We keep losing tenders from public technical colleges and university labs for a small three-axis motorized linear stage. They use it to move a camera, a probe or a dispensing needle over samples. These buyers take the lowest compliant bid and then keep the thing for ten years, so spares must be ordinary catalogue items and repairs must need only hand tools. I'm planning on 300 a year, at no more than 550 euros each in parts and labour.

It needs 100 mm of travel on each axis with 2 kg on the tool face, 100 mm/s on the two horizontal axes and 50 mm/s on the vertical one. It should return to a point within 0.1 mm. If the power fails, the tool must stay up. The guides should last 300 km at full load. Rooms run from 10 to 35 °C, clean and dry. Everything but the loose motor leads has to fit in a 350 mm cube at any position, and it must weigh under 8 kg so one person can lift it onto the bench. They'll bolt it to a flat plate drilled to our drawing. One side must have no post on the bench, because trays come in from there.

Some things are fixed. The labs already own 24 V supplies, two-phase 2 A drivers and spare NEMA 23 motors, so use that motor face and leave the leads bare. Their tool brackets have four M4 holes on a 25 mm square. We don't supply the cabinet, switches or guarding. You have our usual machine shop with mills, lathes, saws, sheet metal, welding and printing, plus outside firms for castings, extrusions, mouldings, heat treatment and finishing, and the motion-parts distributors.

The designer's answer:

**Holding a tool over an open side**

The trays decide the layout. A gantry would carry the cross axis at both ends, but it puts a post on the side that must stay free and adds a fourth beam and rail. I choose a cantilever: X lies on the bench, Y stands across its carriage, and Z hangs from Y's carriage. The centre of mass then lies beside the X beam, so the stage has to be bolted down. Until the screws are in, it would lean over onto Z's screw tip, 3 mm above the bench. So a packing piece comes in the box: 40 × 30 mm of 3 mm aluminium sheet, taped under the beam side of Z's end plate, clear of the screw tip. It goes on before we unbolt the finished stage and is pulled off once the buyer's screws are in. The 4 mm gap leaves it 1 mm of play for that, and the leaning stage rests on it with the tip still 2 mm up.

The price is moment on the X guide. With Y at the far end of its 100 mm, the tool is 166 mm from the X rail. The payload, Z and Y's carriage come to about 4.2 kg, so 4.2 × 9.81 × 0.166 = 6.8 N m. The Y module's own offset brings the roll to about 7.3 N m. The tool face is also 111 mm ahead of the X guide block, which gives about 4.2 N m of pitch.

**One module, three times**

The cost limit and the spares requirement both ask for three nearly identical axes. A belt is cheap, but a 20-tooth pulley at 2 mm pitch moves 40 mm a turn, or 0.2 mm per full motor step. That is coarse against 0.1 mm, and the vertical axis would fall without power. A screw with 4 mm lead gives 0.02 mm per step. Z's carriage and its payload weigh about 2.3 kg, which is 22.6 N × 4 / 2π = 14 N mm at the motor before friction, against a detent torque of about 35 N mm. With a 10 mm lead it would be 36 N mm and the tool could creep down. So it is a 12 × 4 ball screw. The cost limit makes it a rolled C7 screw and not a ground one.

At 100 mm/s the screw turns at 1,500 rpm. I expect about 0.2 N m from the motor there, and 2π × 0.2 × 0.9 / 0.004 = 280 N. That is far more than a camera needs. At low speed 0.5 N m gives 700 N, and this is my stall case.

The motor sits in line. Folding it back beside the beam would save length but add a belt and two pulleys. In line, a module is 56 motor + 8 plate + 220 beam + 8 end plate + 1 screw tip = 293 mm, which fits the cube. The 220 mm comes from the stack: bearing support ending at 44, screw heads 4, nut flange 8, carriage 58, and 106 mm from stop to stop. The controller uses the middle 100 mm.

**Guides**

Each module has one 12 mm miniature rail under the screw. On X, a short MGN12C block, good for about 25 N m of roll and 14 N m of pitch, would be at 0.61 of its static rating and last about 85 km. The long MGN12H is good for about 38 and 36 N m. It sits at 0.32 and lasts (3.7 / 1.9)³ × 50 km, about 370 km, even if it always works at full reach. So X gets the long block. Y's block sees about 3.6 N m of roll and Z's only 2 kg × 15 mm = 0.3 N m of pitch, so both keep the short one.

**Keeping the screw free of end play**

A fixed bearing pair at one end and a floating bearing at the other would take three bearings and a locknut per axis. I use two 708AC angular contact bearings face to face, one in the support and one in the end plate, each taking thrust one way. The aluminium beam grows more than the steel screw: 190 mm × 12 × 10⁻⁶ × 15 K = 0.034 mm from 20 to 35 °C. I allow another 0.055 mm for motor heat, still to be tested. A shim behind the support's bearing, picked 0.10 to 0.15 mm thicker than the gap, covers both. This saves a bearing and a locknut but ties every repair to a gauge, so the fixed pair and floating bearing have to replace it before release.

A 700 N stall acts 23 mm above the beam top and prises the support's two M4 screws with 700 × 23 / (2 × 6) = 1.3 kN each. The end plate's screws see 700 × 42.4 / (2 × 9.4) = 1.6 kN. Tightened to 2.2 N m they hold 2.5 kN. Two dowels under the support take the thrust in shear.

**Beam, plates and carriages**

The beam is my own extrusion in 6063-T6, 40 × 20 mm. Three beams for each of 300 stages make 198 m a year, and the profile brings its nut slots with it. Steel would add about 1.7 kg on 330 cm³ of beam and take the estimated 6.5 kg past the limit. The top, the rail seat and the support's dowel holes are milled in one set-up, so the screw follows the rail.

The cross plates, supports and carriages are milled from 6061-T6 bar and black anodised. At a few hundred a year I see no case for casting tools. The motor and end plates get their pilot or bearing seat in one set-up with their dowel holes. The motor and end plates stop 0.3 mm short of the beam's back, so that only the beam lies on the bench.

The carriages share one 40 × 58 × 30 mm body. On Y and Z the block sits 8.5 mm off centre, so its screws pass behind the ball nut. On X the longer block reaches under the nut, and two button-head screws are sunk below it.

**Square joints**

An angle bracket on two dowels squares Y to X. The Y beam lies in its corner with its back to the upright. Four M4 screws at 14 mm radius hold 4 × 2,500 × 0.15 × 0.014 = 21 N m by friction, against about 7. An adapter plate fits over the Y carriage with a groove and squares Z with two tenons in a beam slot. Tapped C45 strips in the slots spread the screw load along the lips. Loose M4 nuts serve only the bench screws, at 1 N m, and spare positions.

**Leads, building and repair**

Four AWG22 leads, 400 mm long, leave each motor bare-ended: black and green are phase A, red and blue phase B. In use, those of Y and Z hang in loops.

Strips and nuts go into the beam first, then rail, support and shim. The carriage with block, screw and bearings slides on from the far end, and the end plate closes it. I read the end play, change the shim, run the carriage to the end plate and only then tighten the nut flange, so that the nut centres itself. Coupling, motor plate and motor follow. X is bolted down, then bracket, Y, adapter plate and Z go on. A motor comes off with four screws and one coupling clamp. Hexagon keys, circlip pliers and a small bearing puller do the rest.

**Check**

Z's brake, the stock ball screws, the riser for trays, the tool mount that gives way and the larger screws for the end plate and support are not yet in the model that follows; all five hold up its release, and the riser waits for the height of the buyers' trays.

- Travel 100 mm: met, 106 between stops.
- Payload 2 kg: met on the guides with its centre at the tool face; static safety about 3 on X.
- Speed 100 and 50 mm/s: to be tested; the estimated motor torque allows it.
- Return within 0.1 mm: to be tested. A step is 0.02 mm, but the nut's own play counts too.
- Tool stays up: missed as drawn. At rest it is 14 against 35 N mm, to be tested with a loaded Z, but the detent may not catch a moving Z, and a motor change frees the screw. So Z's screw itself needs a spring-applied brake, released by the 24 V supply. Its torque, its place on the screw and its leads have to be worked out.
- Guide life 300 km: met by calculation over the stroke, for the same payload and smooth running; still open for constant work at full reach. X, the worst axis, lasts about 370 km if it always works at full reach, and about 700 km over the stroke. At full reach the margin is thin: 7 % more load would use it up. Z's brake, its longer bearing end and the tool mount are not yet counted, and 0.3 kg of them would be that much, so the life must be worked out again with their weight.
- 10 to 35 °C: to be tested. The growth of 0.089 mm stays only just inside the 0.10 mm of shim, and most of it is my estimate for motor heat. The stock screws, held at one end only, will no longer depend on that allowance.
- 350 mm cube: met as drawn, 293 × 293 × 296 mm without leads, but still open for the release. Z's brake, its longer bearing end and any riser must share the 54 mm left in height, so the three have to be laid out together.
- Under 8 kg: about 6.5 kg estimated without the brake, riser, tool mount, third bearings and locknuts; to be weighed with them.
- NEMA 23 face, 24 V, 2 A, bare leads and M4 on 25 mm: met.
- Catalogue spares and hand tools: met for motors, guides and couplings. Missed for the screws, whose ends are machined to our drawing; a new screw or bearing also needs its shim picked again with a gauge. They have to become stock 12 × 4 screws with standard ends, held at one end by a bearing pair that a locknut preloads without a shim, and free to slide in a third bearing at the other.
- No post on the open side: met. Room for trays that pass under Z: missed, with 3 mm under the screw tip; they need the riser named below.
- 550 euros: not costed, and the brake, riser, tool mount, third bearings and locknuts add to it. The rolled screws, the shared extrusion and the common carriage body serve it, but parts and labour for the whole stage, additions included, must be priced at 300 a year before I can release it.

There are weak spots. Z's end plate hangs only 4 mm above the bench and its screw tip 3 mm, so a tray or fixture under Z needs the X beam on a riser, and the packing piece thicker by as much. The riser's height has to be worked out from the trays and from what the brake leaves of the 54 mm. The drives can push harder than the guides bear: I estimate that 70 N sideways or 175 N of pressing at the tool reaches the static rating of a guide block. Only the controller's travel limits prevent such a crash. That isn't enough, so a tool mount that gives way below these forces has to be worked out before release, and its weight and reach counted in the guides' life. If a motor ever put its full 0.95 N m into a stop, the thrust would be 1.34 kN and the joints of the end plate and the support would open, at 3.0 and 2.6 kN a screw against 2.5. Both need larger screws, which aren't drawn yet. The stage is also unguarded, so the machine around it must keep fingers out.

design.py (build123d, millimetres) builds the pieces and their assembly, and ends with product, the parts list, where each made piece names the folder of its shop programs. Its other words: bodies: what moves as one, the first standing still; joins: how the copies of a body hold; joints: a tree, each at 0 in the pose drawn; flexible: thin and springy; stops: copies that meet at the end of a range; couples: gears, screws, belts and cables; order: each copy with the way it comes from, and how far; show: about six seconds of the product at work; stands: false if it is held, hung or bolted down; mounted: what a wall, door or bench holds; carries: the load of its use; yearly: how many are made in a year; spec: the ratings, loads, sizes and flows of such a product; drives: what moves each axis; tools: tool points with their payload; unit: two parts of one bought reducer or screw; harnesses: wires and cables with their ends, holds and runs, cut to length. Part 1 of 2:

FILE: design.py
"""Cantilevered XYZ stage: three 40 mm ball-screw modules, each with 100 mm of stroke and a NEMA 23 stepper."""
import math

from build123d import *


# A module's frame: X across the beam, Y up from the beam's back, Z along it from the motor plate.

# ---- Screws: pitch, tap drill, clearance hole, counterbore, head, hexagon key
PITCH = {1.6: 0.35, 2.5: 0.45, 3: 0.5, 4: 0.7}
TAP_DRILL = {3: 2.5, 4: 3.3}
CLEAR = {2.5: 2.9, 3: 3.4, 4: 4.5}
CBORE = {2.5: 5, 3: 6, 4: 8}
HEAD = {1.6: 3, 2.5: 4.5, 3: 5.5, 4: 7}
KEY = {1.6: 1.5, 2.5: 2, 3: 2.5, 4: 3}
# All go in with threadlocker: M4 at 2.2 N m (2.5 kN each), M3 at 1 N m, M2.5 at 0.6 N m
CBORE_DEPTH, SLOT_SCREW_SINK = 4.4, 5.2
BUTTON_D, BUTTON_H, BUTTON_KEY = 5.7, 1.65, 2  # ISO 7380 M3
NUT_AF, NUT_T = 7, 3.2
DOWEL_D, DOWEL_L, DOWEL_DEPTH = 3, 8, 4
DOWEL_SEAT_D, DOWEL_HOLE_D, DOWEL_HOLE_DEPTH = 2.98, 3.03, 4.5  # both reamed: pressed into one piece, a slip fit in the other
EDGE = 0.3  # broken edges and lead-ins

# ---- Module
WIDTH = 40
PLATE_T = 8
AXIS_H = 43
LEAD = 4

# ---- Beam
BEAM_L, BEAM_H, BEAM_R = 220, 20, 1
SLOT_X, SLOT_OPEN = 10, 4.5
BEAM_STOCK = 0.2  # milled off the top and off the lips of the back slots
BACK_LIP, SIDE_LIP, RAIL_LIP = 2, 1.5, 2.5
SLOT_W, SLOT_H, TIP_ROOM = 7.3, 3.5, 0.4  # takes ISO 4032 M4 nuts, with a groove for the screw's tip
PORTS = [(s * SLOT_X, BEAM_H / 2) for s in (-1, 1)]
PORT_THREAD = 14
DOWELS = [(s * 16, 16.8) for s in (-1, 1)]
CHANNEL_TOP_W, CHANNEL_FLOOR_W, CHANNEL_FLOOR = 25, 18, 18.5
SEAT_H = 17.5  # milled seat of the rail
STRIP_OPEN, STRIP_SLOT_W, STRIP_SLOT_H = 4.4, 8.4, 5.4
VOID_W, VOID_H, VOID_Y = 8.4, 5, 4.8
CENTRE_LINE = 0.4
SPOT_D, SUPPORT_THREAD_END = 6, 9

# ---- Guide: MGN12 rail; MGN12C blocks on Y and Z, and the long MGN12H on X, which carries the whole cantilever
RAIL_W, RAIL_H, RAIL_L, RAIL_PITCH, RAIL_MID = 12, 8, 170, 25, 134
RAIL_HOLES = [k * RAIL_PITCH for k in range(-3, 4)]
RAIL_CBORE_DEPTH, TRACK_H, TRACK_R = 4.5, 5.5, 1.2
BLOCK_W, BLOCK_H, BLOCK_GAP = 27, 13, 3
BLOCK_L, BLOCK_CAP_L, BLOCK_SEAL_L = 21.7, 5, 1.5
BLOCK_HOLES = [(x, z) for x in (-10, 10) for z in (-7.5, 7.5)]
LONG_BLOCK_L = 32.4
LONG_BLOCK_HOLES = [(x, z) for x in (-10, 10) for z in (-10, 10)]
BLOCK_THREAD = 3.5
CAP_SCREWS, CAP_THREAD = [(-6, 10.5), (6, 10.5)], 4.5  # M1.6
BLOCK_TOP = SEAT_H + BLOCK_H
BLOCK_SHIFT = 8.5  # from the carriage's middle, so that the block's screws pass behind the ball nut
LONG_BLOCK_SHIFT = 3  # its further length lies under the ball nut, toward the load
GUIDE_PLAY = 0.1  # all on one side: rail and block are pushed against the +X flanks of their seats while they are tightened
SEAT_W = RAIL_W + GUIDE_PLAY
STRIP_W, STRIP_T, STRIP_R = 8, 5, 0.4
STRIP_TOP = SEAT_H - RAIL_LIP

# ---- Motor: NEMA 23
MOTOR_W, MOTOR_L, MOTOR_FLANGE_T = 56.4, 56, 5
MOTOR_SQUARE, PILOT_D, PILOT_H = 47.14, 38.1, 1.6
MOTOR_HOLES = [(i * MOTOR_SQUARE / 2, j * MOTOR_SQUARE / 2) for i in (-1, 1) for j in (-1, 1)]
SHAFT_D, SHAFT_L, SHAFT_FLAT_L = 6.35, 21, 15
FRONT_CAP_L, STATOR_L = 12, 32.5
REAR_CAP_L = MOTOR_L - FRONT_CAP_L - STATOR_L
SCOOP = 19  # the corner scoops begin this far from the axis
TIES = [(x, y) for x in (-25, 25) for y in (-15, 15)]
TIE_SINK, TIE_L = 4, 48
GROMMET_W, GROMMET_L, LEAD_Z = 11, 10, 5
ROTOR_D, AIR_GAP, YOKE_D, CAP_ROOM, END_TURN = 34.6, 0.2, 47, 7, 3
POLE_W, COIL_R, COIL_T = 5, 19.4, 3
ROTOR_SHAFT_D, MOTOR_BEARING_D, MOTOR_BEARING_W = 8, 22, 7
MOTOR_BEARINGS = (-9, -54)

# ---- Cross plates
MOTOR_PLATE_W, MOTOR_PLATE_H, PLATE_R = 56.4, 71, 3
PILOT_SEAT_D, PILOT_SEAT_DEPTH, SHAFT_HOLE_D = PILOT_D + 0.05, 2, 14
END_PLATE_H = 56
PLATE_RELIEF = 0.3  # motor plate and end plate stop short of the beam's back, so that only the beam lies on the bench
SUPPORT_Z, SUPPORT_H, FOOT_L = 36, 57, 12
SUPPORT_SCREW_Z = SUPPORT_Z - FOOT_L / 2
SUPPORT_DOWELS = [(s * 16, PLATE_T / 2) for s in (-1, 1)]  # under the wall; they take the thrust
LIP_T, SUPPORT_LIP_D, END_LIP_D = 1, 16, 19  # the shoulders behind the two bearings

# ---- Ball screw SFU1204, between two 708AC angular contact bearings that stand face to face in the support and the end plate
# Each takes the thrust one way (about 3.8 kN static). The shim is picked 0.10 to 0.15 thicker than the gap, which preloads them by 220 to 340 N
# and keeps them free of end play once the motor has warmed the beam
BEARING_BORE, BEARING_INNER_D, BEARING_D, BEARING_W = 8, 12.5, 22, 7  # bore and width
BALL_CIRCLE, BALL_D = (BEARING_BORE + BEARING_D) / 2, 4
BEARING_SEAT_D, JOURNAL_D = BEARING_D + 0.01, BEARING_BORE + 0.005  # H7 slides, k5 grips
SHIM_BORE, SHIM_D, SHIM_T = 16, 21.9, 0.3  # DIN 988, behind the support's bearing
SCREW_D, SCREW_ROOT_D, GROOVE_R = 12, 10.1, 1.3
SHIM_Z = SUPPORT_Z + LIP_T
BEARING_ZS = (SHIM_Z + SHIM_T, BEAM_L)
SHOULDER_Z = BEARING_ZS[0] + BEARING_W
SCREW_START, STUB_D = 22, 7.99  # the end inside the coupling; the bearing passes over it
SCREW_END = BEAM_L + PLATE_T + 1
CLIP_GROOVE_D, CLIP_GROOVE_W, CLIP_T = 7.6, 0.9, 0.8  # DIN 471, 8 mm shaft
CLIP_Z = BEAM_L + BEARING_W
BALL_NUT_D, BALL_NUT_L, FLANGE_D, FLANGE_T, FLANGE_AF, FLANGE_PCD = 22, 27, 40, 8, 30, 32
NUT_BORE, WIPER_D = SCREW_D + 0.2, 16.5
WIPER_T, WIPER_SEAT_D = 2.5, WIPER_D - 0.06  # pressed in


def on_circle(d, angles):
    return [(d / 2 * math.cos(math.radians(a)), d / 2 * math.sin(math.radians(a))) for a in angles]


FLANGE_SCREWS = on_circle(FLANGE_PCD, (0, 45, 135, 180))
FLANGE_HOLES = FLANGE_SCREWS + on_circle(FLANGE_PCD, (225, 315))

# ---- Helical beam coupling
COUPLING_D, COUPLING_L, COUPLING_Z = 20, 25, 5.5
COUPLING_PLAY, HUB_L, RELIEF_D = 0.02, 7, 8.6  # the coils stand clear of both shafts
SLIT_W, SLIT_PITCH, SLIT_TURNS = 0.4, 2.4, 4
SLIT_START = (COUPLING_L - SLIT_TURNS * SLIT_PITCH) / 2
CLAMP_Y, CLAMP_SEAT, CLAMP_ZS = -6.5, 2.5, (4.5, COUPLING_L - 4.5)
CLAMP_THREAD_END = -math.sqrt((COUPLING_D / 2) ** 2 - CLAMP_Y**2)

# ---- Carriage, about its middle on the screw's axis
CARRIAGE_L, CARRIAGE_H = 58, 30
CARRIAGE_TOP = AXIS_H + CARRIAGE_H / 2
GROOVE_W = BLOCK_W + GUIDE_PLAY
NUT_SEAT_D, NUT_SEAT_DEPTH = BALL_NUT_D + 0.4, BALL_NUT_L + 0.5  # the nut centres itself on the screw before it is tightened
PASS_D = 14
TOOL_SQUARE, TOOL_SHIFT = 25, -2
TOOL_HOLES = [(i * TOOL_SQUARE / 2, TOOL_SHIFT + j * TOOL_SQUARE / 2) for i in (-1, 1) for j in (-1, 1)]
BLOCK_SCREWS = [(x, z + BLOCK_SHIFT) for x, z in BLOCK_HOLES]
BLOCK_SCREW_SINK = 5.5
TOOL_THREAD, TOOL_DRILL, FLANGE_THREAD, FLANGE_DRILL = 7.5, 8.7, 9.2, 10.4

# ---- Base carriage: the same body, drilled for the long block and the angle bracket
LONG_BLOCK_SCREWS = [(x, z + LONG_BLOCK_SHIFT) for x, z in LONG_BLOCK_HOLES if z > 0]
SUNK_SCREWS = [(x, z + LONG_BLOCK_SHIFT) for x, z in LONG_BLOCK_HOLES if z < 0]
SUNK_SCREW_SINK = 24.5  # their heads lie below the ball nut
BRACKET_SCREWS = [(x, z) for x in (-TOOL_SQUARE / 2, TOOL_SQUARE / 2) for z in (TOOL_SHIFT - TOOL_SQUARE / 2, 5.5)]
BRACKET_DOWELS = [(s * 16, s * 22) for s in (-1, 1)]  # they hold Y square to X

# ---- Angle bracket (X carriage to Y beam) and adapter plate (Y carriage to Z beam)
HEEL, RIB_W, RIB_R, RIB_TOP = 5, 5, 2, 1
UPRIGHT_Z = CARRIAGE_L / 2 - HEEL - PLATE_T
BRACKET_H = PLATE_T + WIDTH
LAND_Z, BASE_RELIEF = UPRIGHT_Z - BEAM_H + BEAM_R, 0.3  # only the Y beam lies on the base; ahead of it the base clears the bearing support
BRACKET_HOLES = [(i * SLOT_X, PLATE_T + WIDTH / 2 + j * SLOT_X) for i in (-1, 1) for j in (-1, 1)]
ADAPTER_L, ADAPTER_SPAN, ADAPTER_STEP = 80, 60, 2
ADAPTER_GROOVE_W = WIDTH + 0.06  # over the Y carriage; it is tightened with its upper flank resting on it
TENON_W, TENON_L, TENON_H = SLOT_OPEN - 0.06, 8, 1.5  # one lip of a back slot is pushed against them, which squares Z to Y
TENONS = [(SLOT_X, s * 22) for s in (-1, 1)]
ADAPTER_BEAM_HOLES = [(i * SLOT_X, j * ADAPTER_SPAN / 2) for i in (-1, 1) for j in (-1, 1)]
ADAPTER_CARRIAGE_HOLES = [(z - TOOL_SHIFT, x) for x, z in TOOL_HOLES]

CARRIAGE_AT = (141, 150, 92)
Z_BEAM_TOP = 232
Y_HEIGHT = CARRIAGE_TOP + PLATE_T + WIDTH / 2
COUPLING_TURN = (180, 60, 0)
NEAR_STOP = SUPPORT_Z + PLATE_T + 4 + FLANGE_T + CARRIAGE_L / 2  # the M4 heads meet the support
FAR_STOP = BEAM_L - CARRIAGE_L / 2

# ---- Tapped strips in the back slots: those of Y stop on its motor plate, those of Z stand on its end plate
SLOT_STRIP_W, SLOT_STRIP_T = 7, 3
BRACKET_STRIP_HOLES = [WIDTH / 2 + s * SLOT_X for s in (-1, 1)]
ADAPTER_STRIP_HOLES = [(ADAPTER_L + s * ADAPTER_SPAN) / 2 for s in (-1, 1)]
ADAPTER_STRIP_Z = Z_BEAM_TOP - Y_HEIGHT - ADAPTER_L / 2


def top(y):
    """The plane at height y that faces +Y; plan() gives points on it."""
    return Plane(origin=(0, y, 0), x_dir=(1, 0, 0), z_dir=(0, 1, 0))


def plan(points):
    return [(x, -z) for x, z in points]


def rims(part, d):
    """The round edges of diameter d."""
    return part.edges().filter_by(GeomType.CIRCLE).filter_by(lambda e: abs(2 * e.radius - d) < 1e-6)


# ---------------------------------------------------------------- made pieces

def beam_section():
    """The extrusion: four nut slots, the rail's channel and slot, two screw ports and a void."""
    backs = [Location((s * SLOT_X, 0)) for s in (-1, 1)]
    sides = [Location((s * WIDTH / 2, BEAM_H / 2), 90 * s) for s in (-1, 1)]
    upward, height = (Align.CENTER, Align.MIN), BEAM_H + BEAM_STOCK
    with BuildSketch() as section:
        RectangleRounded(WIDTH, height, BEAM_R, align=upward)
        for mouths, opening, lip in ((backs, SLOT_OPEN - 2 * BEAM_STOCK, BACK_LIP), (sides, SLOT_OPEN, SIDE_LIP)):
            with Locations(*mouths):
                Rectangle(opening, 2 * lip, mode=Mode.SUBTRACT)
                with Locations((0, lip)):
                    RectangleRounded(SLOT_W, SLOT_H, 0.4, align=upward, mode=Mode.SUBTRACT)
                    Rectangle(SLOT_OPEN, SLOT_H + TIP_ROOM, align=upward, mode=Mode.SUBTRACT)
        Polygon((-CHANNEL_TOP_W / 2, height), (-CHANNEL_FLOOR_W / 2, CHANNEL_FLOOR), (CHANNEL_FLOOR_W / 2, CHANNEL_FLOOR),
                (CHANNEL_TOP_W / 2, height), align=None, mode=Mode.SUBTRACT)
        with Locations((0, STRIP_TOP - STRIP_SLOT_H)):
            RectangleRounded(STRIP_SLOT_W, STRIP_SLOT_H, 0.4, align=upward, mode=Mode.SUBTRACT)
            Rectangle(STRIP_OPEN, BEAM_H, align=upward, mode=Mode.SUBTRACT)
        Polygon((-CENTRE_LINE, 0), (CENTRE_LINE, 0), (0, CENTRE_LINE), align=None, mode=Mode.SUBTRACT)
        with Locations((0, VOID_Y)):
            RectangleRounded(VOID_W, VOID_H, 1, mode=Mode.SUBTRACT)
        with Locations(*PORTS):
            Circle(TAP_DRILL[4] / 2, mode=Mode.SUBTRACT)
    return section.sketch


def make_beam():
    with BuildPart() as beam:
        extrude(beam_section(), BEAM_L)
        # The top and the mouths of the back slots are milled true
        split(bisect_by=top(BEAM_H), keep=Keep.BOTTOM)
        with Locations(*[(s * SLOT_X, 0, 0) for s in (-1, 1)]):
            Box(SLOT_OPEN, BACK_LIP, BEAM_L, align=(Align.CENTER, Align.MIN, Align.MIN), mode=Mode.SUBTRACT)
        # Rail seat, and spot faces for the support's screws
        feet = plan([(s * SLOT_X, SUPPORT_SCREW_Z) for s in (-1, 1)])
        with BuildSketch(top(SEAT_H)):
            with Locations((RAIL_W / 2, 0)):
                Rectangle(SEAT_W, BEAM_L, align=Align.MAX)
            with Locations(*feet):
                Circle(SPOT_D / 2)
        extrude(amount=BEAM_H - SEAT_H, mode=Mode.SUBTRACT)
        with Locations(top(SEAT_H)), Locations(*feet):
            Hole(2, SEAT_H - SUPPORT_THREAD_END)
        with Locations(top(BEAM_H)), Locations(*plan([(x, SUPPORT_Z + z) for x, z in SUPPORT_DOWELS])):
            Hole(DOWEL_HOLE_D / 2, DOWEL_HOLE_DEPTH)
        # Both ends: M4 in the ports, and dowel holes
        with Locations((0, 0, 0), (0, 0, BEAM_L)):
            with Locations(*PORTS):
                Hole(2, PORT_THREAD)
            with Locations(*DOWELS):
                Hole(DOWEL_HOLE_D / 2, DOWEL_HOLE_DEPTH)
    return beam.part


def make_nut_strip():
    with BuildPart() as strip:
        with BuildSketch():
            RectangleRounded(STRIP_W, STRIP_T, STRIP_R, align=(Align.CENTER, Align.MAX))
        extrude(amount=RAIL_L / 2, both=True)
        with Locations(top(0)), Locations(*[(0, z) for z in RAIL_HOLES]):
            Hole(1.5)
    return strip.part


def slot_strip(length, holes):
    with BuildPart() as strip:
        with BuildSketch():
            RectangleRounded(SLOT_STRIP_W, SLOT_STRIP_T, STRIP_R, align=(Align.CENTER, Align.MIN))
        extrude(amount=length)
        with Locations(top(SLOT_STRIP_T)), Locations(*plan([(0, z) for z in holes])):
            Hole(2)
    return strip.part


def make_bracket_strip():
    return slot_strip(WIDTH, BRACKET_STRIP_HOLES)


def make_adapter_strip():
    return slot_strip(BEAM_L - ADAPTER_STRIP_Z, ADAPTER_STRIP_HOLES)


def plate_outline(width, bottom, height):
    """A cross plate, rounded at its two upper corners."""
    with BuildSketch() as outline:
        with Locations((0, bottom)):
            Rectangle(width, height - bottom, align=(Align.CENTER, Align.MIN))
        fillet(outline.vertices().group_by(Axis.Y)[-1], PLATE_R)
    return outline.sketch


def make_motor_plate():
    """The beam's end lies on z = 0, the motor on z = PLATE_T."""
    with BuildPart() as plate:
        extrude(plate_outline(MOTOR_PLATE_W, PLATE_RELIEF, MOTOR_PLATE_H), PLATE_T)
        # NEMA 23 face: pilot seat and four M4
        with Locations((0, AXIS_H, PLATE_T)):
            CounterBoreHole(SHAFT_HOLE_D / 2, PILOT_SEAT_D / 2, PILOT_SEAT_DEPTH)
        chamfer(plate.edges().group_by(Axis.Z)[0] + plate.edges().group_by(Axis.Z)[-1], EDGE)
        with Locations((0, AXIS_H, PLATE_T)), Locations(*MOTOR_HOLES):
            Hole(2)
        with Locations((0, 0, PLATE_T)), Locations(*PORTS):
            CounterBoreHole(CLEAR[4] / 2, CBORE[4] / 2, CBORE_DEPTH)
        with Locations(*DOWELS):  # through, so that they are reamed with the pilot seat; the motor covers them
            Hole(DOWEL_SEAT_D / 2)
    return plate.part


def make_end_plate():
    """The beam's end lies on z = 0; the far bearing goes in from that side, up to the lip."""
    with BuildPart() as plate:
        extrude(plate_outline(WIDTH, PLATE_RELIEF, END_PLATE_H), PLATE_T)
        with Locations((0, AXIS_H)):
            Hole(END_LIP_D / 2)
            Hole(BEARING_SEAT_D / 2, PLATE_T - LIP_T)
        chamfer(plate.edges().group_by(Axis.Z)[0] + plate.edges().group_by(Axis.Z)[-1], EDGE)
        with Locations((0, 0, PLATE_T)), Locations(*PORTS):
            CounterBoreHole(CLEAR[4] / 2, CBORE[4] / 2, CBORE_DEPTH)
        with Locations(*DOWELS):
            Hole(DOWEL_SEAT_D / 2, DOWEL_DEPTH)
    return plate.part


def make_bearing_support():
    """The wall runs from z = 0 to PLATE_T; the foot and the bearing's lip are on the motor's side."""
    with BuildPart() as support:
        extrude(plate_outline(WIDTH, BEAM_H, SUPPORT_H), PLATE_T)
        with Locations((0, BEAM_H, 0)):
            Box(WIDTH, PLATE_T, FOOT_L, align=(Align.CENTER, Align.MIN, Align.MAX))
        with Locations((0, AXIS_H, PLATE_T)):
            CounterBoreHole(SUPPORT_LIP_D / 2, BEARING_SEAT_D / 2, PLATE_T - LIP_T)
        chamfer(rims(support, BEARING_SEAT_D).sort_by(Axis.Z)[-1], EDGE)
        chamfer(rims(support, SUPPORT_LIP_D).sort_by(Axis.Z)[0], EDGE)
        with Locations(top(BEAM_H + PLATE_T)), Locations(*[(s * SLOT_X, FOOT_L / 2) for s in (-1, 1)]):
            CounterBoreHole(CLEAR[4] / 2, CBORE[4] / 2, CBORE_DEPTH)
        with Locations(top(BEAM_H)), Locations(*plan(SUPPORT_DOWELS)):
            Hole(DOWEL_SEAT_D / 2, DOWEL_DEPTH)
    return support.part


def carriage_body(tool_holes, block_screws):
    with BuildPart() as carriage:
        Box(WIDTH, CARRIAGE_H, CARRIAGE_L)
        chamfer(carriage.edges().group_by(Axis.Y)[-1], EDGE)
        # Groove for the guide block
        with Locations((BLOCK_W / 2, BLOCK_TOP - AXIS_H, 0)):
            Box(GROOVE_W, CARRIAGE_H, CARRIAGE_L, align=(Align.MAX, Align.MAX, Align.CENTER), mode=Mode.SUBTRACT)
        # Seat of the SFU1204 nut, and four M4 for its flange
        with Locations((0, 0, -CARRIAGE_L / 2)):
            Hole(PASS_D / 2)
            Hole(NUT_SEAT_D / 2, NUT_SEAT_DEPTH)
            with Locations(*FLANGE_SCREWS):
                Hole(2, FLANGE_THREAD)
                Hole(TAP_DRILL[4] / 2, FLANGE_DRILL)
        chamfer(rims(carriage, NUT_SEAT_D).sort_by(Axis.Z)[0], EDGE)
        # Tool face: four M4, and the block's screws
        with Locations(top(CARRIAGE_H / 2)):
            with Locations(*plan(tool_holes)):
                Hole(2, TOOL_THREAD)
                Hole(TAP_DRILL[4] / 2, TOOL_DRILL)
            with Locations(*plan(block_screws)):
                CounterBoreHole(CLEAR[3] / 2, CBORE[3] / 2, BLOCK_SCREW_SINK)
    return carriage.part


def make_carriage():
    return carriage_body(TOOL_HOLES, BLOCK_SCREWS)


def make_base_carriage():
    body = carriage_body(BRACKET_SCREWS, LONG_BLOCK_SCREWS)
    with BuildPart() as carriage:
        add(body)
        with Locations(top(CARRIAGE_H / 2)):
            with Locations(*plan(SUNK_SCREWS)):
                CounterBoreHole(CLEAR[3] / 2, CBORE[3] / 2, SUNK_SCREW_SINK)
            with Locations(*plan(BRACKET_DOWELS)):
                Hole(DOWEL_SEAT_D / 2, DOWEL_DEPTH)
    return carriage.part


def make_angle_bracket():
    """Stands on the X carriage's middle; the Y beam lies on its base, with its back to the upright."""
    back = UPRIGHT_Z + PLATE_T
    with BuildPart() as bracket:
        Box(WIDTH, PLATE_T, CARRIAGE_L, align=(Align.CENTER, Align.MIN, Align.CENTER))
        with Locations((0, PLATE_T, LAND_Z)):
            Box(WIDTH, BASE_RELIEF, CARRIAGE_L, align=(Align.CENTER, Align.MAX, Align.MAX), mode=Mode.SUBTRACT)
        with Locations((0, 0, UPRIGHT_Z)):
            Box(WIDTH, BRACKET_H, PLATE_T, align=(Align.CENTER, Align.MIN, Align.MIN))
        with BuildSketch(Plane.ZY):
            Polygon((back, PLATE_T), (back + HEEL, PLATE_T), (back + RIB_TOP, BRACKET_H), (back, BRACKET_H), align=None)
        extrude(amount=RIB_W / 2 + RIB_R, both=True)
        with BuildSketch(Plane.XY.offset(back)):  # the rib's flanks run into the heel with the cutter's radius
            with Locations(*[(s * (WIDTH + RIB_W) / 2, PLATE_T) for s in (-1, 1)]):
                RectangleRounded(WIDTH, BRACKET_H, RIB_R, align=(Align.CENTER, Align.MIN))
        extrude(amount=HEEL, mode=Mode.SUBTRACT)
        with Locations(top(PLATE_T)), Locations(*plan(BRACKET_SCREWS)):
            CounterBoreHole(CLEAR[4] / 2, CBORE[4] / 2, CBORE_DEPTH)
        with Locations(top(0)), Locations(*plan(BRACKET_DOWELS)):
            Hole(DOWEL_HOLE_D / 2, DOWEL_HOLE_DEPTH)
        with Locations((0, 0, back)), Locations(*BRACKET_HOLES):
            CounterBoreHole(CLEAR[4] / 2, CBORE[4] / 2, SLOT_SCREW_SINK)
    return bracket.part


def tenon_outline():
    with BuildSketch() as outline:
        SlotOverall(TENON_L, TENON_W, rotation=90)
    return outline.sketch


def make_adapter_plate():
    """The Y carriage lies on z = 0, in the groove across the back; the Z beam lies on z = PLATE_T, over the two tenons."""
    tenon = tenon_outline()
    with BuildPart() as plate:
        with Locations((0, 0, PLATE_T)):
            Box(WIDTH, ADAPTER_L, PLATE_T + ADAPTER_STEP, align=(Align.CENTER, Align.CENTER, Align.MAX))
        Box(WIDTH, ADAPTER_GROOVE_W, ADAPTER_STEP, align=(Align.CENTER, Align.CENTER, Align.MAX), mode=Mode.SUBTRACT)
        chamfer(plate.edges().group_by(Axis.Z)[0] + plate.edges().group_by(Axis.Z)[-1], EDGE)
        with Locations((0, 0, PLATE_T)), Locations(*ADAPTER_CARRIAGE_HOLES):
            CounterBoreHole(CLEAR[4] / 2, CBORE[4] / 2, CBORE_DEPTH)
        with Locations(Pos(0, 0, -ADAPTER_STEP) * Rot(180, 0, 0)), Locations(*ADAPTER_BEAM_HOLES):
            CounterBoreHole(CLEAR[4] / 2, CBORE[4] / 2, SLOT_SCREW_SINK)
        with BuildSketch(Plane.XY.offset(PLATE_T)), Locations(*TENONS):
            add(tenon)
        extrude(amount=TENON_H)
        chamfer(plate.edges().group_by(Axis.Z)[-1], EDGE)
    return plate.part


# ---------------------------------------------------------------- bought: ball screw, coupling, guide, bearings, fasteners

def make_ring(bore, outside, width):
    with BuildPart() as ring:
        with BuildSketch():
            Circle(outside / 2)
            Circle(bore / 2, mode=Mode.SUBTRACT)
        extrude(amount=width)
    return ring.part


def make_ball_screw():
    """Rolled 12 x 4 right-hand screw with machined ends, in the module's z."""
    track = SCREW_ROOT_D / 2 + GROOVE_R
    with BuildPart() as turn:
        with BuildLine():
            Helix(LEAD, LEAD, track)
        with BuildSketch(Plane.XZ), Locations((track, 0)):
            Circle(GROOVE_R)
        sweep(is_frenet=True)
    ends = [(STUB_D, SCREW_START, SUPPORT_Z), (JOURNAL_D, SUPPORT_Z, SHOULDER_Z), (JOURNAL_D, BEAM_L, CLIP_Z),
            (CLIP_GROOVE_D, CLIP_Z, CLIP_Z + CLIP_GROOVE_W), (STUB_D, CLIP_Z + CLIP_GROOVE_W, SCREW_END)]
    with BuildPart() as screw:
        with Locations((0, 0, SHOULDER_Z)):
            Cylinder(SCREW_D / 2, BEAM_L - SHOULDER_Z, rotation=(0, 0, 100), align=(Align.CENTER, Align.CENTER, Align.MIN))
        with Locations(*[(0, 0, z - 0.5) for z in range(int(SHOULDER_Z) - LEAD, BEAM_L + 1, LEAD)]):
            add(turn.part, mode=Mode.SUBTRACT)
        for d, z0, z1 in ends:
            with Locations((0, 0, z0)):
                Cylinder(d / 2, z1 - z0, align=(Align.CENTER, Align.CENTER, Align.MIN))
        chamfer(screw.edges().group_by(Axis.Z)[0] + screw.edges().group_by(Axis.Z)[-1], EDGE)
    return screw.part


def make_ball_nut():
    """The flange bears on z = 0; balls and return inserts are left undrawn."""
    with BuildPart() as nut:
        with BuildSketch():
            Circle(FLANGE_D / 2)
            Rectangle(FLANGE_D, FLANGE_AF, mode=Mode.INTERSECT)
        extrude(amount=-FLANGE_T)
        Cylinder(BALL_NUT_D / 2 - 0.01, BALL_NUT_L, align=(Align.CENTER, Align.CENTER, Align.MIN))
        chamfer(nut.edges().group_by(Axis.Z)[0] + nut.edges().group_by(Axis.Z)[-1], 0.5)
        Hole(NUT_BORE / 2)
        with Locations(*FLANGE_HOLES):
            Hole(CLEAR[4] / 2)
        with Locations((0, 0, -FLANGE_T), (0, 0, BALL_NUT_L)):  # seats of the wipers
            Hole(WIPER_SEAT_D / 2, WIPER_T)
        with Locations(top(FLANGE_AF / 2)), Locations((0, FLANGE_T - 2.5)):  # mouth of the grease hole
            Hole(1.5, 3)
    return nut.part


def make_coupling():
    """One helical cut between two clamp hubs; the motor's shaft enters at z = 0."""
    with BuildPart() as turn:
        with BuildLine():
            Helix(SLIT_PITCH, SLIT_PITCH, COUPLING_D / 2)
        with BuildSketch(Plane.XZ), Locations((SHAFT_D / 2, 0)):
            Rectangle(COUPLING_D / 2, SLIT_W, align=(Align.MIN, Align.CENTER))
        sweep(is_frenet=True)
    with BuildPart() as coupling:
        Cylinder(COUPLING_D / 2, COUPLING_L, rotation=(0, 0, 45), align=(Align.CENTER, Align.CENTER, Align.MIN))
        with Locations((0, 0, COUPLING_L)):
            CounterBoreHole((SHAFT_D + COUPLING_PLAY) / 2, (STUB_D + COUPLING_PLAY) / 2, HUB_L)
        with Locations((0, 0, COUPLING_L / 2)):
            Cylinder(RELIEF_D / 2, COUPLING_L - 2 * HUB_L, mode=Mode.SUBTRACT)
        chamfer(coupling.edges().group_by(Axis.Z)[0] + coupling.edges().group_by(Axis.Z)[-1], EDGE)
        # Clamp screws: an open seat and clearance on one side of the slit, M2.5 on the other
        with BuildSketch(Plane.YZ.offset(CLAMP_SEAT)):
            with Locations(*[(CLAMP_Y - COUPLING_D / 4, z) for z in CLAMP_ZS]):
                SlotCenterToCenter(COUPLING_D / 2, CBORE[2.5])
        extrude(amount=COUPLING_D / 2, mode=Mode.SUBTRACT)
        for d, way in ((CLEAR[2.5], 1), (2.5, -1)):
            with BuildSketch(Plane.YZ):
                with Locations(*[(CLAMP_Y, z) for z in CLAMP_ZS]):
                    Circle(d / 2)
            extrude(amount=way * COUPLING_D / 2, mode=Mode.SUBTRACT)
        with Locations(*[Location((0, 0, SLIT_START + k * SLIT_PITCH), (0, 0, 90)) for k in range(SLIT_TURNS)]):
            add(turn.part, mode=Mode.SUBTRACT)
        # Clamp slits, from each end into the helical cut
        with Locations((0, 0, 0), (0, 0, COUPLING_L)):
            Box(SLIT_W, COUPLING_D, 2 * SLIT_START + SLIT_PITCH, align=(Align.CENTER, Align.MAX, Align.CENTER), mode=Mode.SUBTRACT)
    return coupling.part


def rail_section(play=0.0):
    with BuildSketch() as section:
        Rectangle(RAIL_W + 2 * play, RAIL_H + play, align=(Align.CENTER, Align.MIN))
        chamfer(section.vertices(), EDGE)
        with Locations(*[(s * (RAIL_W / 2 + 0.2), TRACK_H) for s in (-1, 1)]):
            Circle(TRACK_R - play, mode=Mode.SUBTRACT)
    return section.sketch


def make_rail():
    with BuildPart() as rail:
        extrude(rail_section(), RAIL_L / 2, both=True)
        with Locations(top(RAIL_H)), Locations(*[(0, z) for z in RAIL_HOLES]):
            CounterBoreHole(1.75, CBORE[3] / 2, RAIL_CBORE_DEPTH)
    return rail.part


def block_section(inset):
    room = rail_section(0.02)
    with BuildSketch() as section:
        with Locations((0, BLOCK_GAP)):
            Rectangle(BLOCK_W - 2 * inset, BLOCK_H - BLOCK_GAP - inset, align=(Align.CENTER, Align.MIN))
        chamfer(section.vertices(), 0.4)
        add(room, mode=Mode.SUBTRACT)
    return section.sketch


def block_body(length, holes):
    with BuildPart() as block:
        extrude(block_section(0), length / 2, both=True)
        with Locations(top(BLOCK_H)), Locations(*holes):
            Hole(1.5, BLOCK_THREAD + 0.5)
        with Locations((0, 0, -length / 2), (0, 0, length / 2)), Locations(*CAP_SCREWS):
            Hole(0.8, CAP_THREAD)
    return block.part


def make_guide_block():
    return block_body(BLOCK_L, BLOCK_HOLES)


def make_long_guide_block():
    return block_body(LONG_BLOCK_L, LONG_BLOCK_HOLES)


def make_block_end(length):
    with BuildPart() as end:
        extrude(block_section(0.2), length / 2, both=True)
        with Locations(*CAP_SCREWS):
            Hole(0.9)
    return end.part


def make_inner_ring():
    blank = make_ring(BEARING_BORE, BEARING_INNER_D, BEARING_W)
    with BuildPart() as ring:
        add(blank)
        with Locations((0, 0, BEARING_W / 2)):  # raceway
            Torus(BALL_CIRCLE / 2, BALL_D / 2 + 0.01, mode=Mode.SUBTRACT)
    return ring.part


def make_outer_ring():
    with BuildPart() as ring:
        Cylinder(BEARING_D / 2, BEARING_W, align=(Align.CENTER, Align.CENTER, Align.MIN))
        chamfer(rims(ring, BEARING_D), EDGE)
        Hole(BEARING_INNER_D / 2 + 0.05)
        with Locations((0, 0, 0), (0, 0, BEARING_W)):
            Hole(BEARING_D / 2 - 1.5, 0.3)
        with Locations((0, 0, BEARING_W / 2)):
            Torus(BALL_CIRCLE / 2, BALL_D / 2)
    return ring.part


def make_circlip():
    with BuildPart() as clip:
        with BuildSketch():
            with Locations((0, -0.3)):
                Circle(5)
            with Locations((-1.8, 5), (1.8, 5)):
                Circle(1.4)
                Circle(0.6, mode=Mode.SUBTRACT)
            Circle(CLIP_GROOVE_D / 2, mode=Mode.SUBTRACT)
            Rectangle(1, 8, align=(Align.CENTER, Align.MIN), mode=Mode.SUBTRACT)
        extrude(amount=CLIP_T)
    return clip.part


def make_cap_screw(d, length):
    with BuildPart() as screw:
        Cylinder(HEAD[d] / 2, d, align=(Align.CENTER, Align.CENTER, Align.MIN))
        Cylinder(d / 2, length, align=(Align.CENTER, Align.CENTER, Align.MAX))
        chamfer(screw.edges().group_by(Axis.Z)[0] + screw.edges().group_by(Axis.Z)[-1], d / 10)
        with BuildSketch(Plane.XY.offset(d)):
            RegularPolygon(KEY[d] / 2, 6, major_radius=False)
        extrude(amount=-0.55 * d, mode=Mode.SUBTRACT)
    return screw.part


def make_button_screw(d, length):
    with BuildPart() as screw:
        with BuildSketch(Plane.XZ):
            with BuildLine():
                rim, crown = (BUTTON_D / 2, 0.25), (0.6 * BUTTON_KEY, BUTTON_H)
                Polyline(crown, (0, BUTTON_H), (0, -length), (d / 2, -length), (d / 2, 0), (BUTTON_D / 2, 0), rim)
                RadiusArc(crown, rim, 1.2 * d)
            make_face()
        revolve(axis=Axis.Z)
        chamfer(screw.edges().group_by(Axis.Z)[0], d / 10)
        with BuildSketch(Plane.XY.offset(BUTTON_H)):
            RegularPolygon(BUTTON_KEY / 2, 6, major_radius=False)
        extrude(amount=-1.1, mode=Mode.SUBTRACT)
    return screw.part


def make_slot_nut():
    with BuildPart() as nut:
        Cylinder(4.05, NUT_T, align=(Align.CENTER, Align.CENTER, Align.MIN))
        chamfer(rims(nut, 8.1), 0.6)
        with BuildSketch():
            RegularPolygon(NUT_AF / 2, 6, major_radius=False)
        extrude(amount=NUT_T, mode=Mode.INTERSECT)
        Hole(2)
    return nut.part


def make_dowel():
    with BuildPart() as dowel:
        Cylinder(DOWEL_D / 2, DOWEL_L, align=(Align.CENTER, Align.CENTER, Align.MIN))
        chamfer(rims(dowel, DOWEL_D), EDGE)
    return dowel.part


# ---------------------------------------------------------------- bought: the stepper, its flange on z = 0, its leads toward -Y

STATOR_BACK = -FRONT_CAP_L - STATOR_L
STATOR_MID = -FRONT_CAP_L - STATOR_L / 2


def motor_section():
    """The square frame, scooped at its corners for the mounting screws."""
    with BuildSketch() as section:
        Rectangle(MOTOR_W, 2 * SCOOP)
        Rectangle(2 * SCOOP, MOTOR_W)
        fillet(section.vertices().filter_by(lambda v: abs(abs(v.X) - abs(v.Y)) < 0.1), 4.2)
        fillet(section.vertices().filter_by(lambda v: max(abs(v.X), abs(v.Y)) > MOTOR_W / 2 - 0.1), 2)
    return section.sketch


def grommet_outline():
    """Seen from -Y: square on the stator, round toward the back."""
    with BuildSketch(Plane.XZ.offset(YOKE_D / 2 - 1)) as outline:
        with Locations((0, STATOR_BACK - GROMMET_L + GROMMET_W / 2)):
            Circle(GROMMET_W / 2)
            Rectangle(GROMMET_W, GROMMET_W, align=(Align.CENTER, Align.MIN), mode=Mode.SUBTRACT)
            Rectangle(GROMMET_W, GROMMET_L - GROMMET_W / 2, align=(Align.CENTER, Align.MIN))
    return outline.sketch


def make_motor_front_cap():
    with BuildPart() as cap:
        extrude(motor_section(), -FRONT_CAP_L)
        with BuildSketch():
            RectangleRounded(MOTOR_W, MOTOR_W, 4)
        extrude(amount=-MOTOR_FLANGE_T)
        Cylinder(PILOT_D / 2, PILOT_H, align=(Align.CENTER, Align.CENTER, Align.MIN))
        chamfer(cap.edges().group_by(Axis.Z)[-1], EDGE)
        Hole(ROTOR_SHAFT_D / 2 + 0.5)
        with Locations((0, 0, -FRONT_CAP_L)):  # room for the windings, and the bearing's seat
            Hole(YOKE_D / 2, END_TURN + 1)
            Hole(MOTOR_BEARING_D / 2, FRONT_CAP_L + MOTOR_BEARINGS[0] + MOTOR_BEARING_W)
        with Locations(*MOTOR_HOLES):
            Hole(2.5)
        with Locations(*TIES):
            Hole(1.6)
        with BuildSketch():  # notches for the tie screws' heads
            with Locations(*[(x + math.copysign(3, x), y) for x, y in TIES]):
                SlotCenterToCenter(6, 6)
        extrude(amount=-TIE_SINK, mode=Mode.SUBTRACT)
    return cap.part


def make_motor_stator():
    with BuildPart() as stator:
        extrude(Pos(0, 0, STATOR_BACK) * motor_section(), STATOR_L)
        bore = ROTOR_D / 2 + AIR_GAP
        with BuildSketch(Plane.XY.offset(STATOR_BACK)):  # the room round eight poles and their shoes
            Circle(YOKE_D / 2)
            Circle(COIL_R - 0.2, mode=Mode.SUBTRACT)
            with PolarLocations(COIL_R, 8):
                Rectangle(12, POLE_W, mode=Mode.SUBTRACT)
            with PolarLocations(bore, 8, start_angle=22.5):
                Rectangle(6, 2.5)
            Circle(bore)
        extrude(amount=STATOR_L, mode=Mode.SUBTRACT)
        with Locations(*TIES):
            Hole(1.6, MOTOR_L)
    return stator.part


def make_motor_winding():  # eight coils and the ring that links them
    with BuildPart() as winding:
        for k in range(8):
            with BuildSketch(Plane.YZ.rotated((0, 0, 45 * k)).offset(COIL_R)), Locations((0, STATOR_MID)):
                RectangleRounded(POLE_W + 2 * END_TURN, STATOR_L + 2 * END_TURN, END_TURN)
                Rectangle(POLE_W, STATOR_L, mode=Mode.SUBTRACT)
            extrude(amount=COIL_T)
        with BuildSketch(Plane.XY.offset(STATOR_BACK - END_TURN)):
            Circle(COIL_R + 2.5)
            Circle(COIL_R + 1.2, mode=Mode.SUBTRACT)
        extrude(amount=1)
    return winding.part


def make_motor_lead_board():  # joins the coils to the four leads
    with BuildPart() as board:
        with BuildSketch(Plane.XY.offset(STATOR_BACK - END_TURN)):
            Circle(COIL_R + COIL_T)
            with Locations((0, -14)):
                Rectangle(22, 10, align=(Align.CENTER, Align.MAX), mode=Mode.INTERSECT)
        extrude(amount=-1)
    return board.part


def make_motor_rear_cap():
    with BuildPart() as cap:
        extrude(Pos(0, 0, -MOTOR_L) * motor_section(), REAR_CAP_L)
        fillet(cap.edges().group_by(Axis.Z)[0], 0.6)
        Hole(ROTOR_SHAFT_D / 2 + 0.5, MOTOR_L)
        with Locations((0, 0, STATOR_BACK)):  # room for the windings, and the bearing's seat
            Hole(YOKE_D / 2, CAP_ROOM)
            Cylinder(MOTOR_BEARING_D / 2 + 2, CAP_ROOM, align=(Align.CENTER, Align.CENTER, Align.MAX))
            Hole(MOTOR_BEARING_D / 2, STATOR_BACK - MOTOR_BEARINGS[1] + 0.5)
        with Locations(*TIES):
            Hole(1.5, TIE_SINK + TIE_L + 1.5)
        extrude(grommet_outline(), 8, mode=Mode.SUBTRACT)
    return cap.part


GROMMET_FACE = MOTOR_W / 2 + 1


def make_motor_grommet():
    with BuildPart() as grommet:
        extrude(grommet_outline(), GROMMET_FACE - YOKE_D / 2 + 1)
        with Locations(top(-GROMMET_FACE)), Locations((0, LEAD_Z - STATOR_BACK)):
            Hole(2.2)
    return grommet.part


def make_motor_rotor():
    cup, magnet = 14, 2.5
    with BuildPart() as rotor:
        Cylinder(ROTOR_SHAFT_D / 2, MOTOR_L - 2, align=(Align.CENTER, Align.CENTER, Align.MAX))
        Cylinder(SHAFT_D / 2, SHAFT_L, align=(Align.CENTER, Align.CENTER, Align.MIN))
        chamfer(rotor.edges().group_by(Axis.Z)[0] + rotor.edges().group_by(Axis.Z)[-1], EDGE)
        with Locations((0, SHAFT_D / 2 - 0.5, SHAFT_L)):
            Box(SHAFT_D, 1, SHAFT_FLAT_L, align=(Align.CENTER, Align.MIN, Align.MAX), mode=Mode.SUBTRACT)
        # Two cups of 50 teeth, half a tooth apart, with the magnet between them
        with Locations((0, 0, STATOR_MID)):
            Cylinder(ROTOR_D / 2 - 2, magnet)
        with Locations((0, 0, MOTOR_BEARINGS[0])):  # spacers from the cups to both bearings
            Cylinder(5.5, MOTOR_BEARINGS[0] - MOTOR_BEARINGS[1] - MOTOR_BEARING_W, align=(Align.CENTER, Align.CENTER, Align.MAX))
        for way in (-1, 1):
            with BuildSketch(Plane.XY.offset(STATOR_MID + way * magnet / 2)):
                Circle(ROTOR_D / 2)
                with PolarLocations(ROTOR_D / 2, 50, start_angle=1.8 * way):
                    Rectangle(1.8, 1.2, mode=Mode.SUBTRACT)
            extrude(amount=way * cup)
    return rotor.part


def make_motor_tie_screw():
    with BuildPart() as screw:
        Cylinder(2.75, 2.4, align=(Align.CENTER, Align.CENTER, Align.MIN))
        fillet(screw.edges().group_by(Axis.Z)[-1], 1.2)
        Cylinder(1.5, TIE_L, align=(Align.CENTER, Align.CENTER, Align.MAX))
        with Locations((0, 0, 2.4)):
            Box(3, 0.7, 2.4, mode=Mode.SUBTRACT)
            Box(0.7, 3, 2.4, mode=Mode.SUBTRACT)
    return screw.part


# ---------------------------------------------------------------- places

AXES = "XYZ"
Y_BACK = CARRIAGE_AT[0] + UPRIGHT_Z
Z_SIDE = CARRIAGE_AT[1] + TOOL_SHIFT - WIDTH / 2
FRAMES = [Plane((0, 0, 0), x_dir=(-1, 0, 0), z_dir=(0, 1, 0)),
          Plane((-WIDTH / 2, Y_BACK, Y_HEIGHT), x_dir=(0, 0, 1), z_dir=(1, 0, 0)),
          Plane((Z_SIDE, Y_BACK - CARRIAGE_TOP - PLATE_T, Z_BEAM_TOP), x_dir=(1, 0, 0), z_dir=(0, 0, -1))]
MODULES = [f.location for f in FRAMES]
SPINDLES = [m * Pos(0, AXIS_H, 0) for m in MODULES]
MOTORS = [s * Pos(0, 0, -PLATE_T) for s in SPINDLES]
CARRIAGES = [s * Pos(0, 0, z) for s, z in zip(SPINDLES, CARRIAGE_AT)]
BLOCKS = [m * Pos(0, SEAT_H, z + shift) for m, z, shift in zip(MODULES, CARRIAGE_AT, (LONG_BLOCK_SHIFT, BLOCK_SHIFT, BLOCK_SHIFT))]
BRACKET = CARRIAGES[0] * Pos(0, CARRIAGE_H / 2, 0)
ADAPTER = Plane((Z_SIDE, Y_BACK - CARRIAGE_TOP, Y_HEIGHT), x_dir=(1, 0, 0), z_dir=(0, -1, 0)).location
UP, BACK = Rot(-90, 0, 0), Rot(0, 180, 0)  # turn a piece's +Z to +Y, and to -Z
ENDS = [BACK, Pos(0, 0, BEAM_L)]
LONG_BLOCK_ENDS = [BLOCKS[0] * e * Pos(0, 0, LONG_BLOCK_L / 2) for e in (BACK, Pos())]
BLOCK_ENDS = [b * e * Pos(0, 0, BLOCK_L / 2) for b in BLOCKS[1:] for e in (BACK, Pos())]
UNDER_HEAD = PLATE_T - CBORE_DEPTH


def in_back_slot(k, side, z):
    return MODULES[k] * Pos(side * SLOT_X, BACK_LIP, z) * UP * Rot(0, 0, 90)

NUT_ROW = 8.5  # spare nuts for sensors and feet lie in a row; the two cross plates shut them in their slots
MOUNTING_NUTS = [in_back_slot(0, s, z) for s in (-1, 1) for z in (30, BEAM_L - 30)]  # for the bench's four M4 screws, at 1 N m
SPARE_NUTS = ([in_back_slot(1, s, z) for s, z in ((1, 48), (-1, 48), (-1, 48 + NUT_ROW), (1, BEAM_L - 4.5), (-1, BEAM_L - 4.5))]
              + [MODULES[1] * Pos(WIDTH / 2 - SIDE_LIP - SLOT_H, BEAM_H / 2, 5 + k * NUT_ROW) * Rot(0, 90, 0) for k in range(6)])

if __name__ == "__main__":
    beam, nut_strip, motor_plate, end_plate = make_beam(), make_nut_strip(), make_motor_plate(), make_end_plate()
    support, carriage, bracket_strip, adapter_strip = make_bearing_support(), make_carriage(), make_bracket_strip(), make_adapter_strip()
    coupling, ball_screw, ball_nut, nut_wiper = make_coupling(), make_ball_screw(), make_ball_nut(), make_ring(NUT_BORE, WIPER_D, WIPER_T)
    rail, block, long_block = make_rail(), make_guide_block(), make_long_guide_block()
    block_cap, block_seal = make_block_end(BLOCK_CAP_L), make_block_end(BLOCK_SEAL_L)
    inner_ring, outer_ring, shim = make_inner_ring(), make_outer_ring(), make_ring(SHIM_BORE, SHIM_D, SHIM_T)
    front_cap, stator, rear_cap, rotor = make_motor_front_cap(), make_motor_stator(), make_motor_rear_cap(), make_motor_rotor()
    winding, lead_board, grommet, tie_screw = make_motor_winding(), make_motor_lead_board(), make_motor_grommet(), make_motor_tie_screw()
    motor_bearing = make_ring(ROTOR_SHAFT_D + 0.04, MOTOR_BEARING_D, MOTOR_BEARING_W)
    wave_washer = make_ring(16, MOTOR_BEARING_D - 0.5, 0.5)
    circlip, dowel, slot_nut = make_circlip(), make_dowel(), make_slot_nut()
    m4 = {length: make_cap_screw(4, length) for length in (8, 10, 12, 16)}
    m3 = {length: make_cap_screw(3, length) for length in (10, 25)}
    cap_screw, clamp_screw, sunk_screw = make_cap_screw(1.6, 10), make_cap_screw(2.5, 12), make_button_screw(3, 6)

    assembly = Compound(children=[
        *[m * beam for m in MODULES],  # Beam
        *[m * Pos(0, STRIP_TOP, RAIL_MID) * nut_strip for m in MODULES],  # Nut strip
        *[m * Pos(0, SEAT_H, RAIL_MID) * rail for m in MODULES],  # Rail
        *[m * Pos(0, SEAT_H + RAIL_H - RAIL_CBORE_DEPTH, RAIL_MID + z) * UP * m3[10] for m in MODULES for z in RAIL_HOLES],  # Rail screw
        BLOCKS[0] * long_block,  # Long guide block-1
        *[e * Pos(0, 0, BLOCK_CAP_L / 2) * block_cap for e in LONG_BLOCK_ENDS],  # Long block end cap
        *[e * Pos(0, 0, BLOCK_CAP_L + BLOCK_SEAL_L / 2) * block_seal for e in LONG_BLOCK_ENDS],  # Long block wiper
        *[e * Pos(x, y, BLOCK_CAP_L + BLOCK_SEAL_L) * cap_screw for e in LONG_BLOCK_ENDS for x, y in CAP_SCREWS],  # Long block cap screw
        *[b * block for b in BLOCKS[1:]],  # Guide block
        *[e * Pos(0, 0, BLOCK_CAP_L / 2) * block_cap for e in BLOCK_ENDS],  # Block end cap
        *[e * Pos(0, 0, BLOCK_CAP_L + BLOCK_SEAL_L / 2) * block_seal for e in BLOCK_ENDS],  # Block wiper
        *[e * Pos(x, y, BLOCK_CAP_L + BLOCK_SEAL_L) * cap_screw for e in BLOCK_ENDS for x, y in CAP_SCREWS],  # Block cap screw
        CARRIAGES[0] * make_base_carriage(),  # Base carriage-1
        *[c * carriage for c in CARRIAGES[1:]],  # Carriage
        *[BRACKET * Pos(x, -SUNK_SCREW_SINK, z) * UP * sunk_screw for x, z in SUNK_SCREWS],  # Sunk block screw
        *[BRACKET * Pos(x, -BLOCK_SCREW_SINK, z) * UP * m3[25] for x, z in LONG_BLOCK_SCREWS],  # Block screw
        *[c * Pos(x, CARRIAGE_H / 2 - BLOCK_SCREW_SINK, z) * UP * m3[25] for c in CARRIAGES[1:] for x, z in BLOCK_SCREWS],  # Block screw
        *[s * ball_screw for s in SPINDLES],  # Ball screw
        *[c * Pos(0, 0, -CARRIAGE_L / 2) * ball_nut for c in CARRIAGES],  # Ball nut
        *[c * Pos(0, 0, z - CARRIAGE_L / 2) * nut_wiper for c in CARRIAGES for z in (-FLANGE_T, BALL_NUT_L - WIPER_T)],  # Nut wiper
        *[c * Pos(x, y, -CARRIAGE_L / 2 - FLANGE_T) * BACK * m4[16] for c in CARRIAGES for x, y in FLANGE_SCREWS],  # Flange screw
        *[m * Pos(0, 0, SUPPORT_Z) * support for m in MODULES],  # Bearing support
        *[m * Pos(s * SLOT_X, BEAM_H + UNDER_HEAD, SUPPORT_SCREW_Z) * UP * m4[12] for m in MODULES for s in (-1, 1)],  # Support screw
        *[m * Pos(x, BEAM_H + DOWEL_DEPTH - DOWEL_L, SUPPORT_Z + z) * UP * dowel for m in MODULES for x, z in SUPPORT_DOWELS],  # Support dowel
        *[s * Pos(0, 0, SHIM_Z) * shim for s in SPINDLES],  # Preload shim
        *[s * Pos(0, 0, z) * outer_ring for s in SPINDLES for z in BEARING_ZS],  # Spindle bearing outer ring
        *[s * Pos(0, 0, z) * inner_ring for s in SPINDLES for z in BEARING_ZS],  # Spindle bearing inner ring
        *[m * ENDS[0] * motor_plate for m in MODULES],  # Motor plate
        *[m * ENDS[1] * end_plate for m in MODULES],  # End plate
        *[m * e * Pos(x, y, DOWEL_DEPTH - DOWEL_L) * dowel for m in MODULES for e in ENDS for x, y in DOWELS],  # Dowel
        *[m * e * Pos(x, y, UNDER_HEAD) * m4[16] for m in MODULES for e in ENDS for x, y in PORTS],  # Plate screw
        *[s * Pos(0, 0, CLIP_Z) * Rot(0, 0, 45) * circlip for s in SPINDLES],  # Circlip
        *[s * Pos(0, 0, COUPLING_Z) * Rot(0, 0, a) * coupling for s, a in zip(SPINDLES, COUPLING_TURN)],  # Coupling
        *[s * Rot(0, 0, a) * Pos(CLAMP_SEAT, CLAMP_Y, COUPLING_Z + z) * Rot(0, 90, 0) * clamp_screw for s, a in zip(SPINDLES, COUPLING_TURN) for z in CLAMP_ZS],  # Clamp screw
        *[m * front_cap for m in MOTORS],  # Motor front cap
        *[m * stator for m in MOTORS],  # Motor stator
        *[m * winding for m in MOTORS],  # Motor winding
        *[m * lead_board for m in MOTORS],  # Motor lead board
        *[m * rear_cap for m in MOTORS],  # Motor rear cap
        *[m * grommet for m in MOTORS],  # Motor grommet
        *[m * Rot(0, 0, a) * rotor for m, a in zip(MOTORS, COUPLING_TURN)],  # Motor rotor
        *[m * Pos(0, 0, z) * motor_bearing for m in MOTORS for z in MOTOR_BEARINGS],  # Motor bearing
        *[m * Pos(0, 0, MOTOR_BEARINGS[1] - 0.5) * wave_washer for m in MOTORS],  # Motor wave washer
        *[m * Pos(x, y, -TIE_SINK) * tie_screw for m in MOTORS for x, y in TIES],  # Motor tie screw
        *[m * Pos(x, y, -MOTOR_FLANGE_T) * BACK * m4[12] for m in MOTORS for x, y in MOTOR_HOLES],  # Motor screw
        BRACKET * make_angle_bracket(),  # Angle bracket-1
        ADAPTER * make_adapter_plate(),  # Adapter plate-1
        *[BRACKET * Pos(x, -DOWEL_DEPTH, z) * UP * dowel for x, z in BRACKET_DOWELS],  # Bracket dowel
        *[BRACKET * Pos(x, UNDER_HEAD, z) * UP * m4[10] for x, z in BRACKET_SCREWS],  # Carriage screw
        *[ADAPTER * Pos(x, y, UNDER_HEAD) * m4[10] for x, y in ADAPTER_CARRIAGE_HOLES],  # Carriage screw
        *[BRACKET * Pos(x, y, UPRIGHT_Z + PLATE_T - SLOT_SCREW_SINK) * m4[8] for x, y in BRACKET_HOLES],  # Slot screw
        *[ADAPTER * Pos(x, y, SLOT_SCREW_SINK - ADAPTER_STEP) * BACK * m4[10] for x, y in ADAPTER_BEAM_HOLES],  # Adapter screw
        *[MODULES[1] * Pos(s * SLOT_X, BACK_LIP, 0) * bracket_strip for s in (-1, 1)],  # Bracket strip
        *[MODULES[2] * Pos(s * SLOT_X, BACK_LIP, ADAPTER_STRIP_Z) * adapter_strip for s in (-1, 1)],  # Adapter strip
        *[p * slot_nut for p in MOUNTING_NUTS],  # Mounting nut
        *[p * slot_nut for p in SPARE_NUTS],  # Spare nut
    ])


# ---------------------------------------------------------------- product

MOTOR_PARTS = [("Motor front cap", 1), ("Motor stator", 1), ("Motor winding", 1), ("Motor lead board", 1), ("Motor rear cap", 1),
               ("Motor grommet", 1), ("Motor bearing", 2), ("Motor wave washer", 1), ("Motor tie screw", 4)]
BLOCK_PARTS = [("Long guide block", (1, 0, 0)), ("Long block end cap", (2, 0, 0)), ("Long block wiper", (2, 0, 0)), ("Long block cap screw", (4, 0, 0)),
               ("Guide block", (0, 1, 1)), ("Block end cap", (0, 2, 2)), ("Block wiper", (0, 2, 2)), ("Block cap screw", (0, 4, 4))]
BLOCK_FIXINGS = [("Sunk block screw", (2, 0, 0)), ("Block screw", (2, 4, 4))]
SLOT_STRIPS = [("Bracket strip", (0, 2, 0)), ("Adapter strip", (0, 0, 2))]
LOOSE_NUTS = [("Mounting nut", (len(MOUNTING_NUTS), 0, 0)), ("Spare nut", (0, len(SPARE_NUTS), 0))]
FIXED_PARTS = [("Beam", 1), ("Nut strip", 1), ("Rail", 1), ("Rail screw", 7), ("Bearing support", 1), ("Support screw", 2), ("Support dowel", 2),
               ("Preload shim", 1), ("Spindle bearing outer ring", 2), ("Motor plate", 1), ("End plate", 1), ("Dowel", 4), ("Plate screw", 4),
               ("Motor screw", 4), *MOTOR_PARTS, *SLOT_STRIPS, *LOOSE_NUTS]
TURNING_PARTS = [("Ball screw", 1), ("Spindle bearing inner ring", 2), ("Circlip", 1), ("Coupling", 1), ("Clamp screw", 2), ("Motor rotor", 1)]
SLIDING_PARTS = [("Base carriage", (1, 0, 0)), ("Bracket dowel", (2, 0, 0)), ("Carriage", (0, 1, 1)), ("Ball nut", 1), ("Nut wiper", 2),
                 ("Flange screw", 4), *BLOCK_PARTS, *BLOCK_FIXINGS]
CARRIAGE_COPIES = ["Base carriage-1", "Carriage-1", "Carriage-2"]


def of(k, name, count=1):
    """The copies of a piece that belong to module k; count is one number, or one for each module."""
    counts = count if isinstance(count, tuple) else (count,) * 3
    return [f"{name}-{sum(counts[:k]) + i + 1}" for i in range(counts[k])]


def all_of(k, parts):
    return [copy for name, count in parts for copy in of(k, name, count)]


def xyz(v):
    return [round(c, 3) for c in v]


def put(copies, way, travel):
    return {"put": copies, "from": xyz(way), "travel": travel}
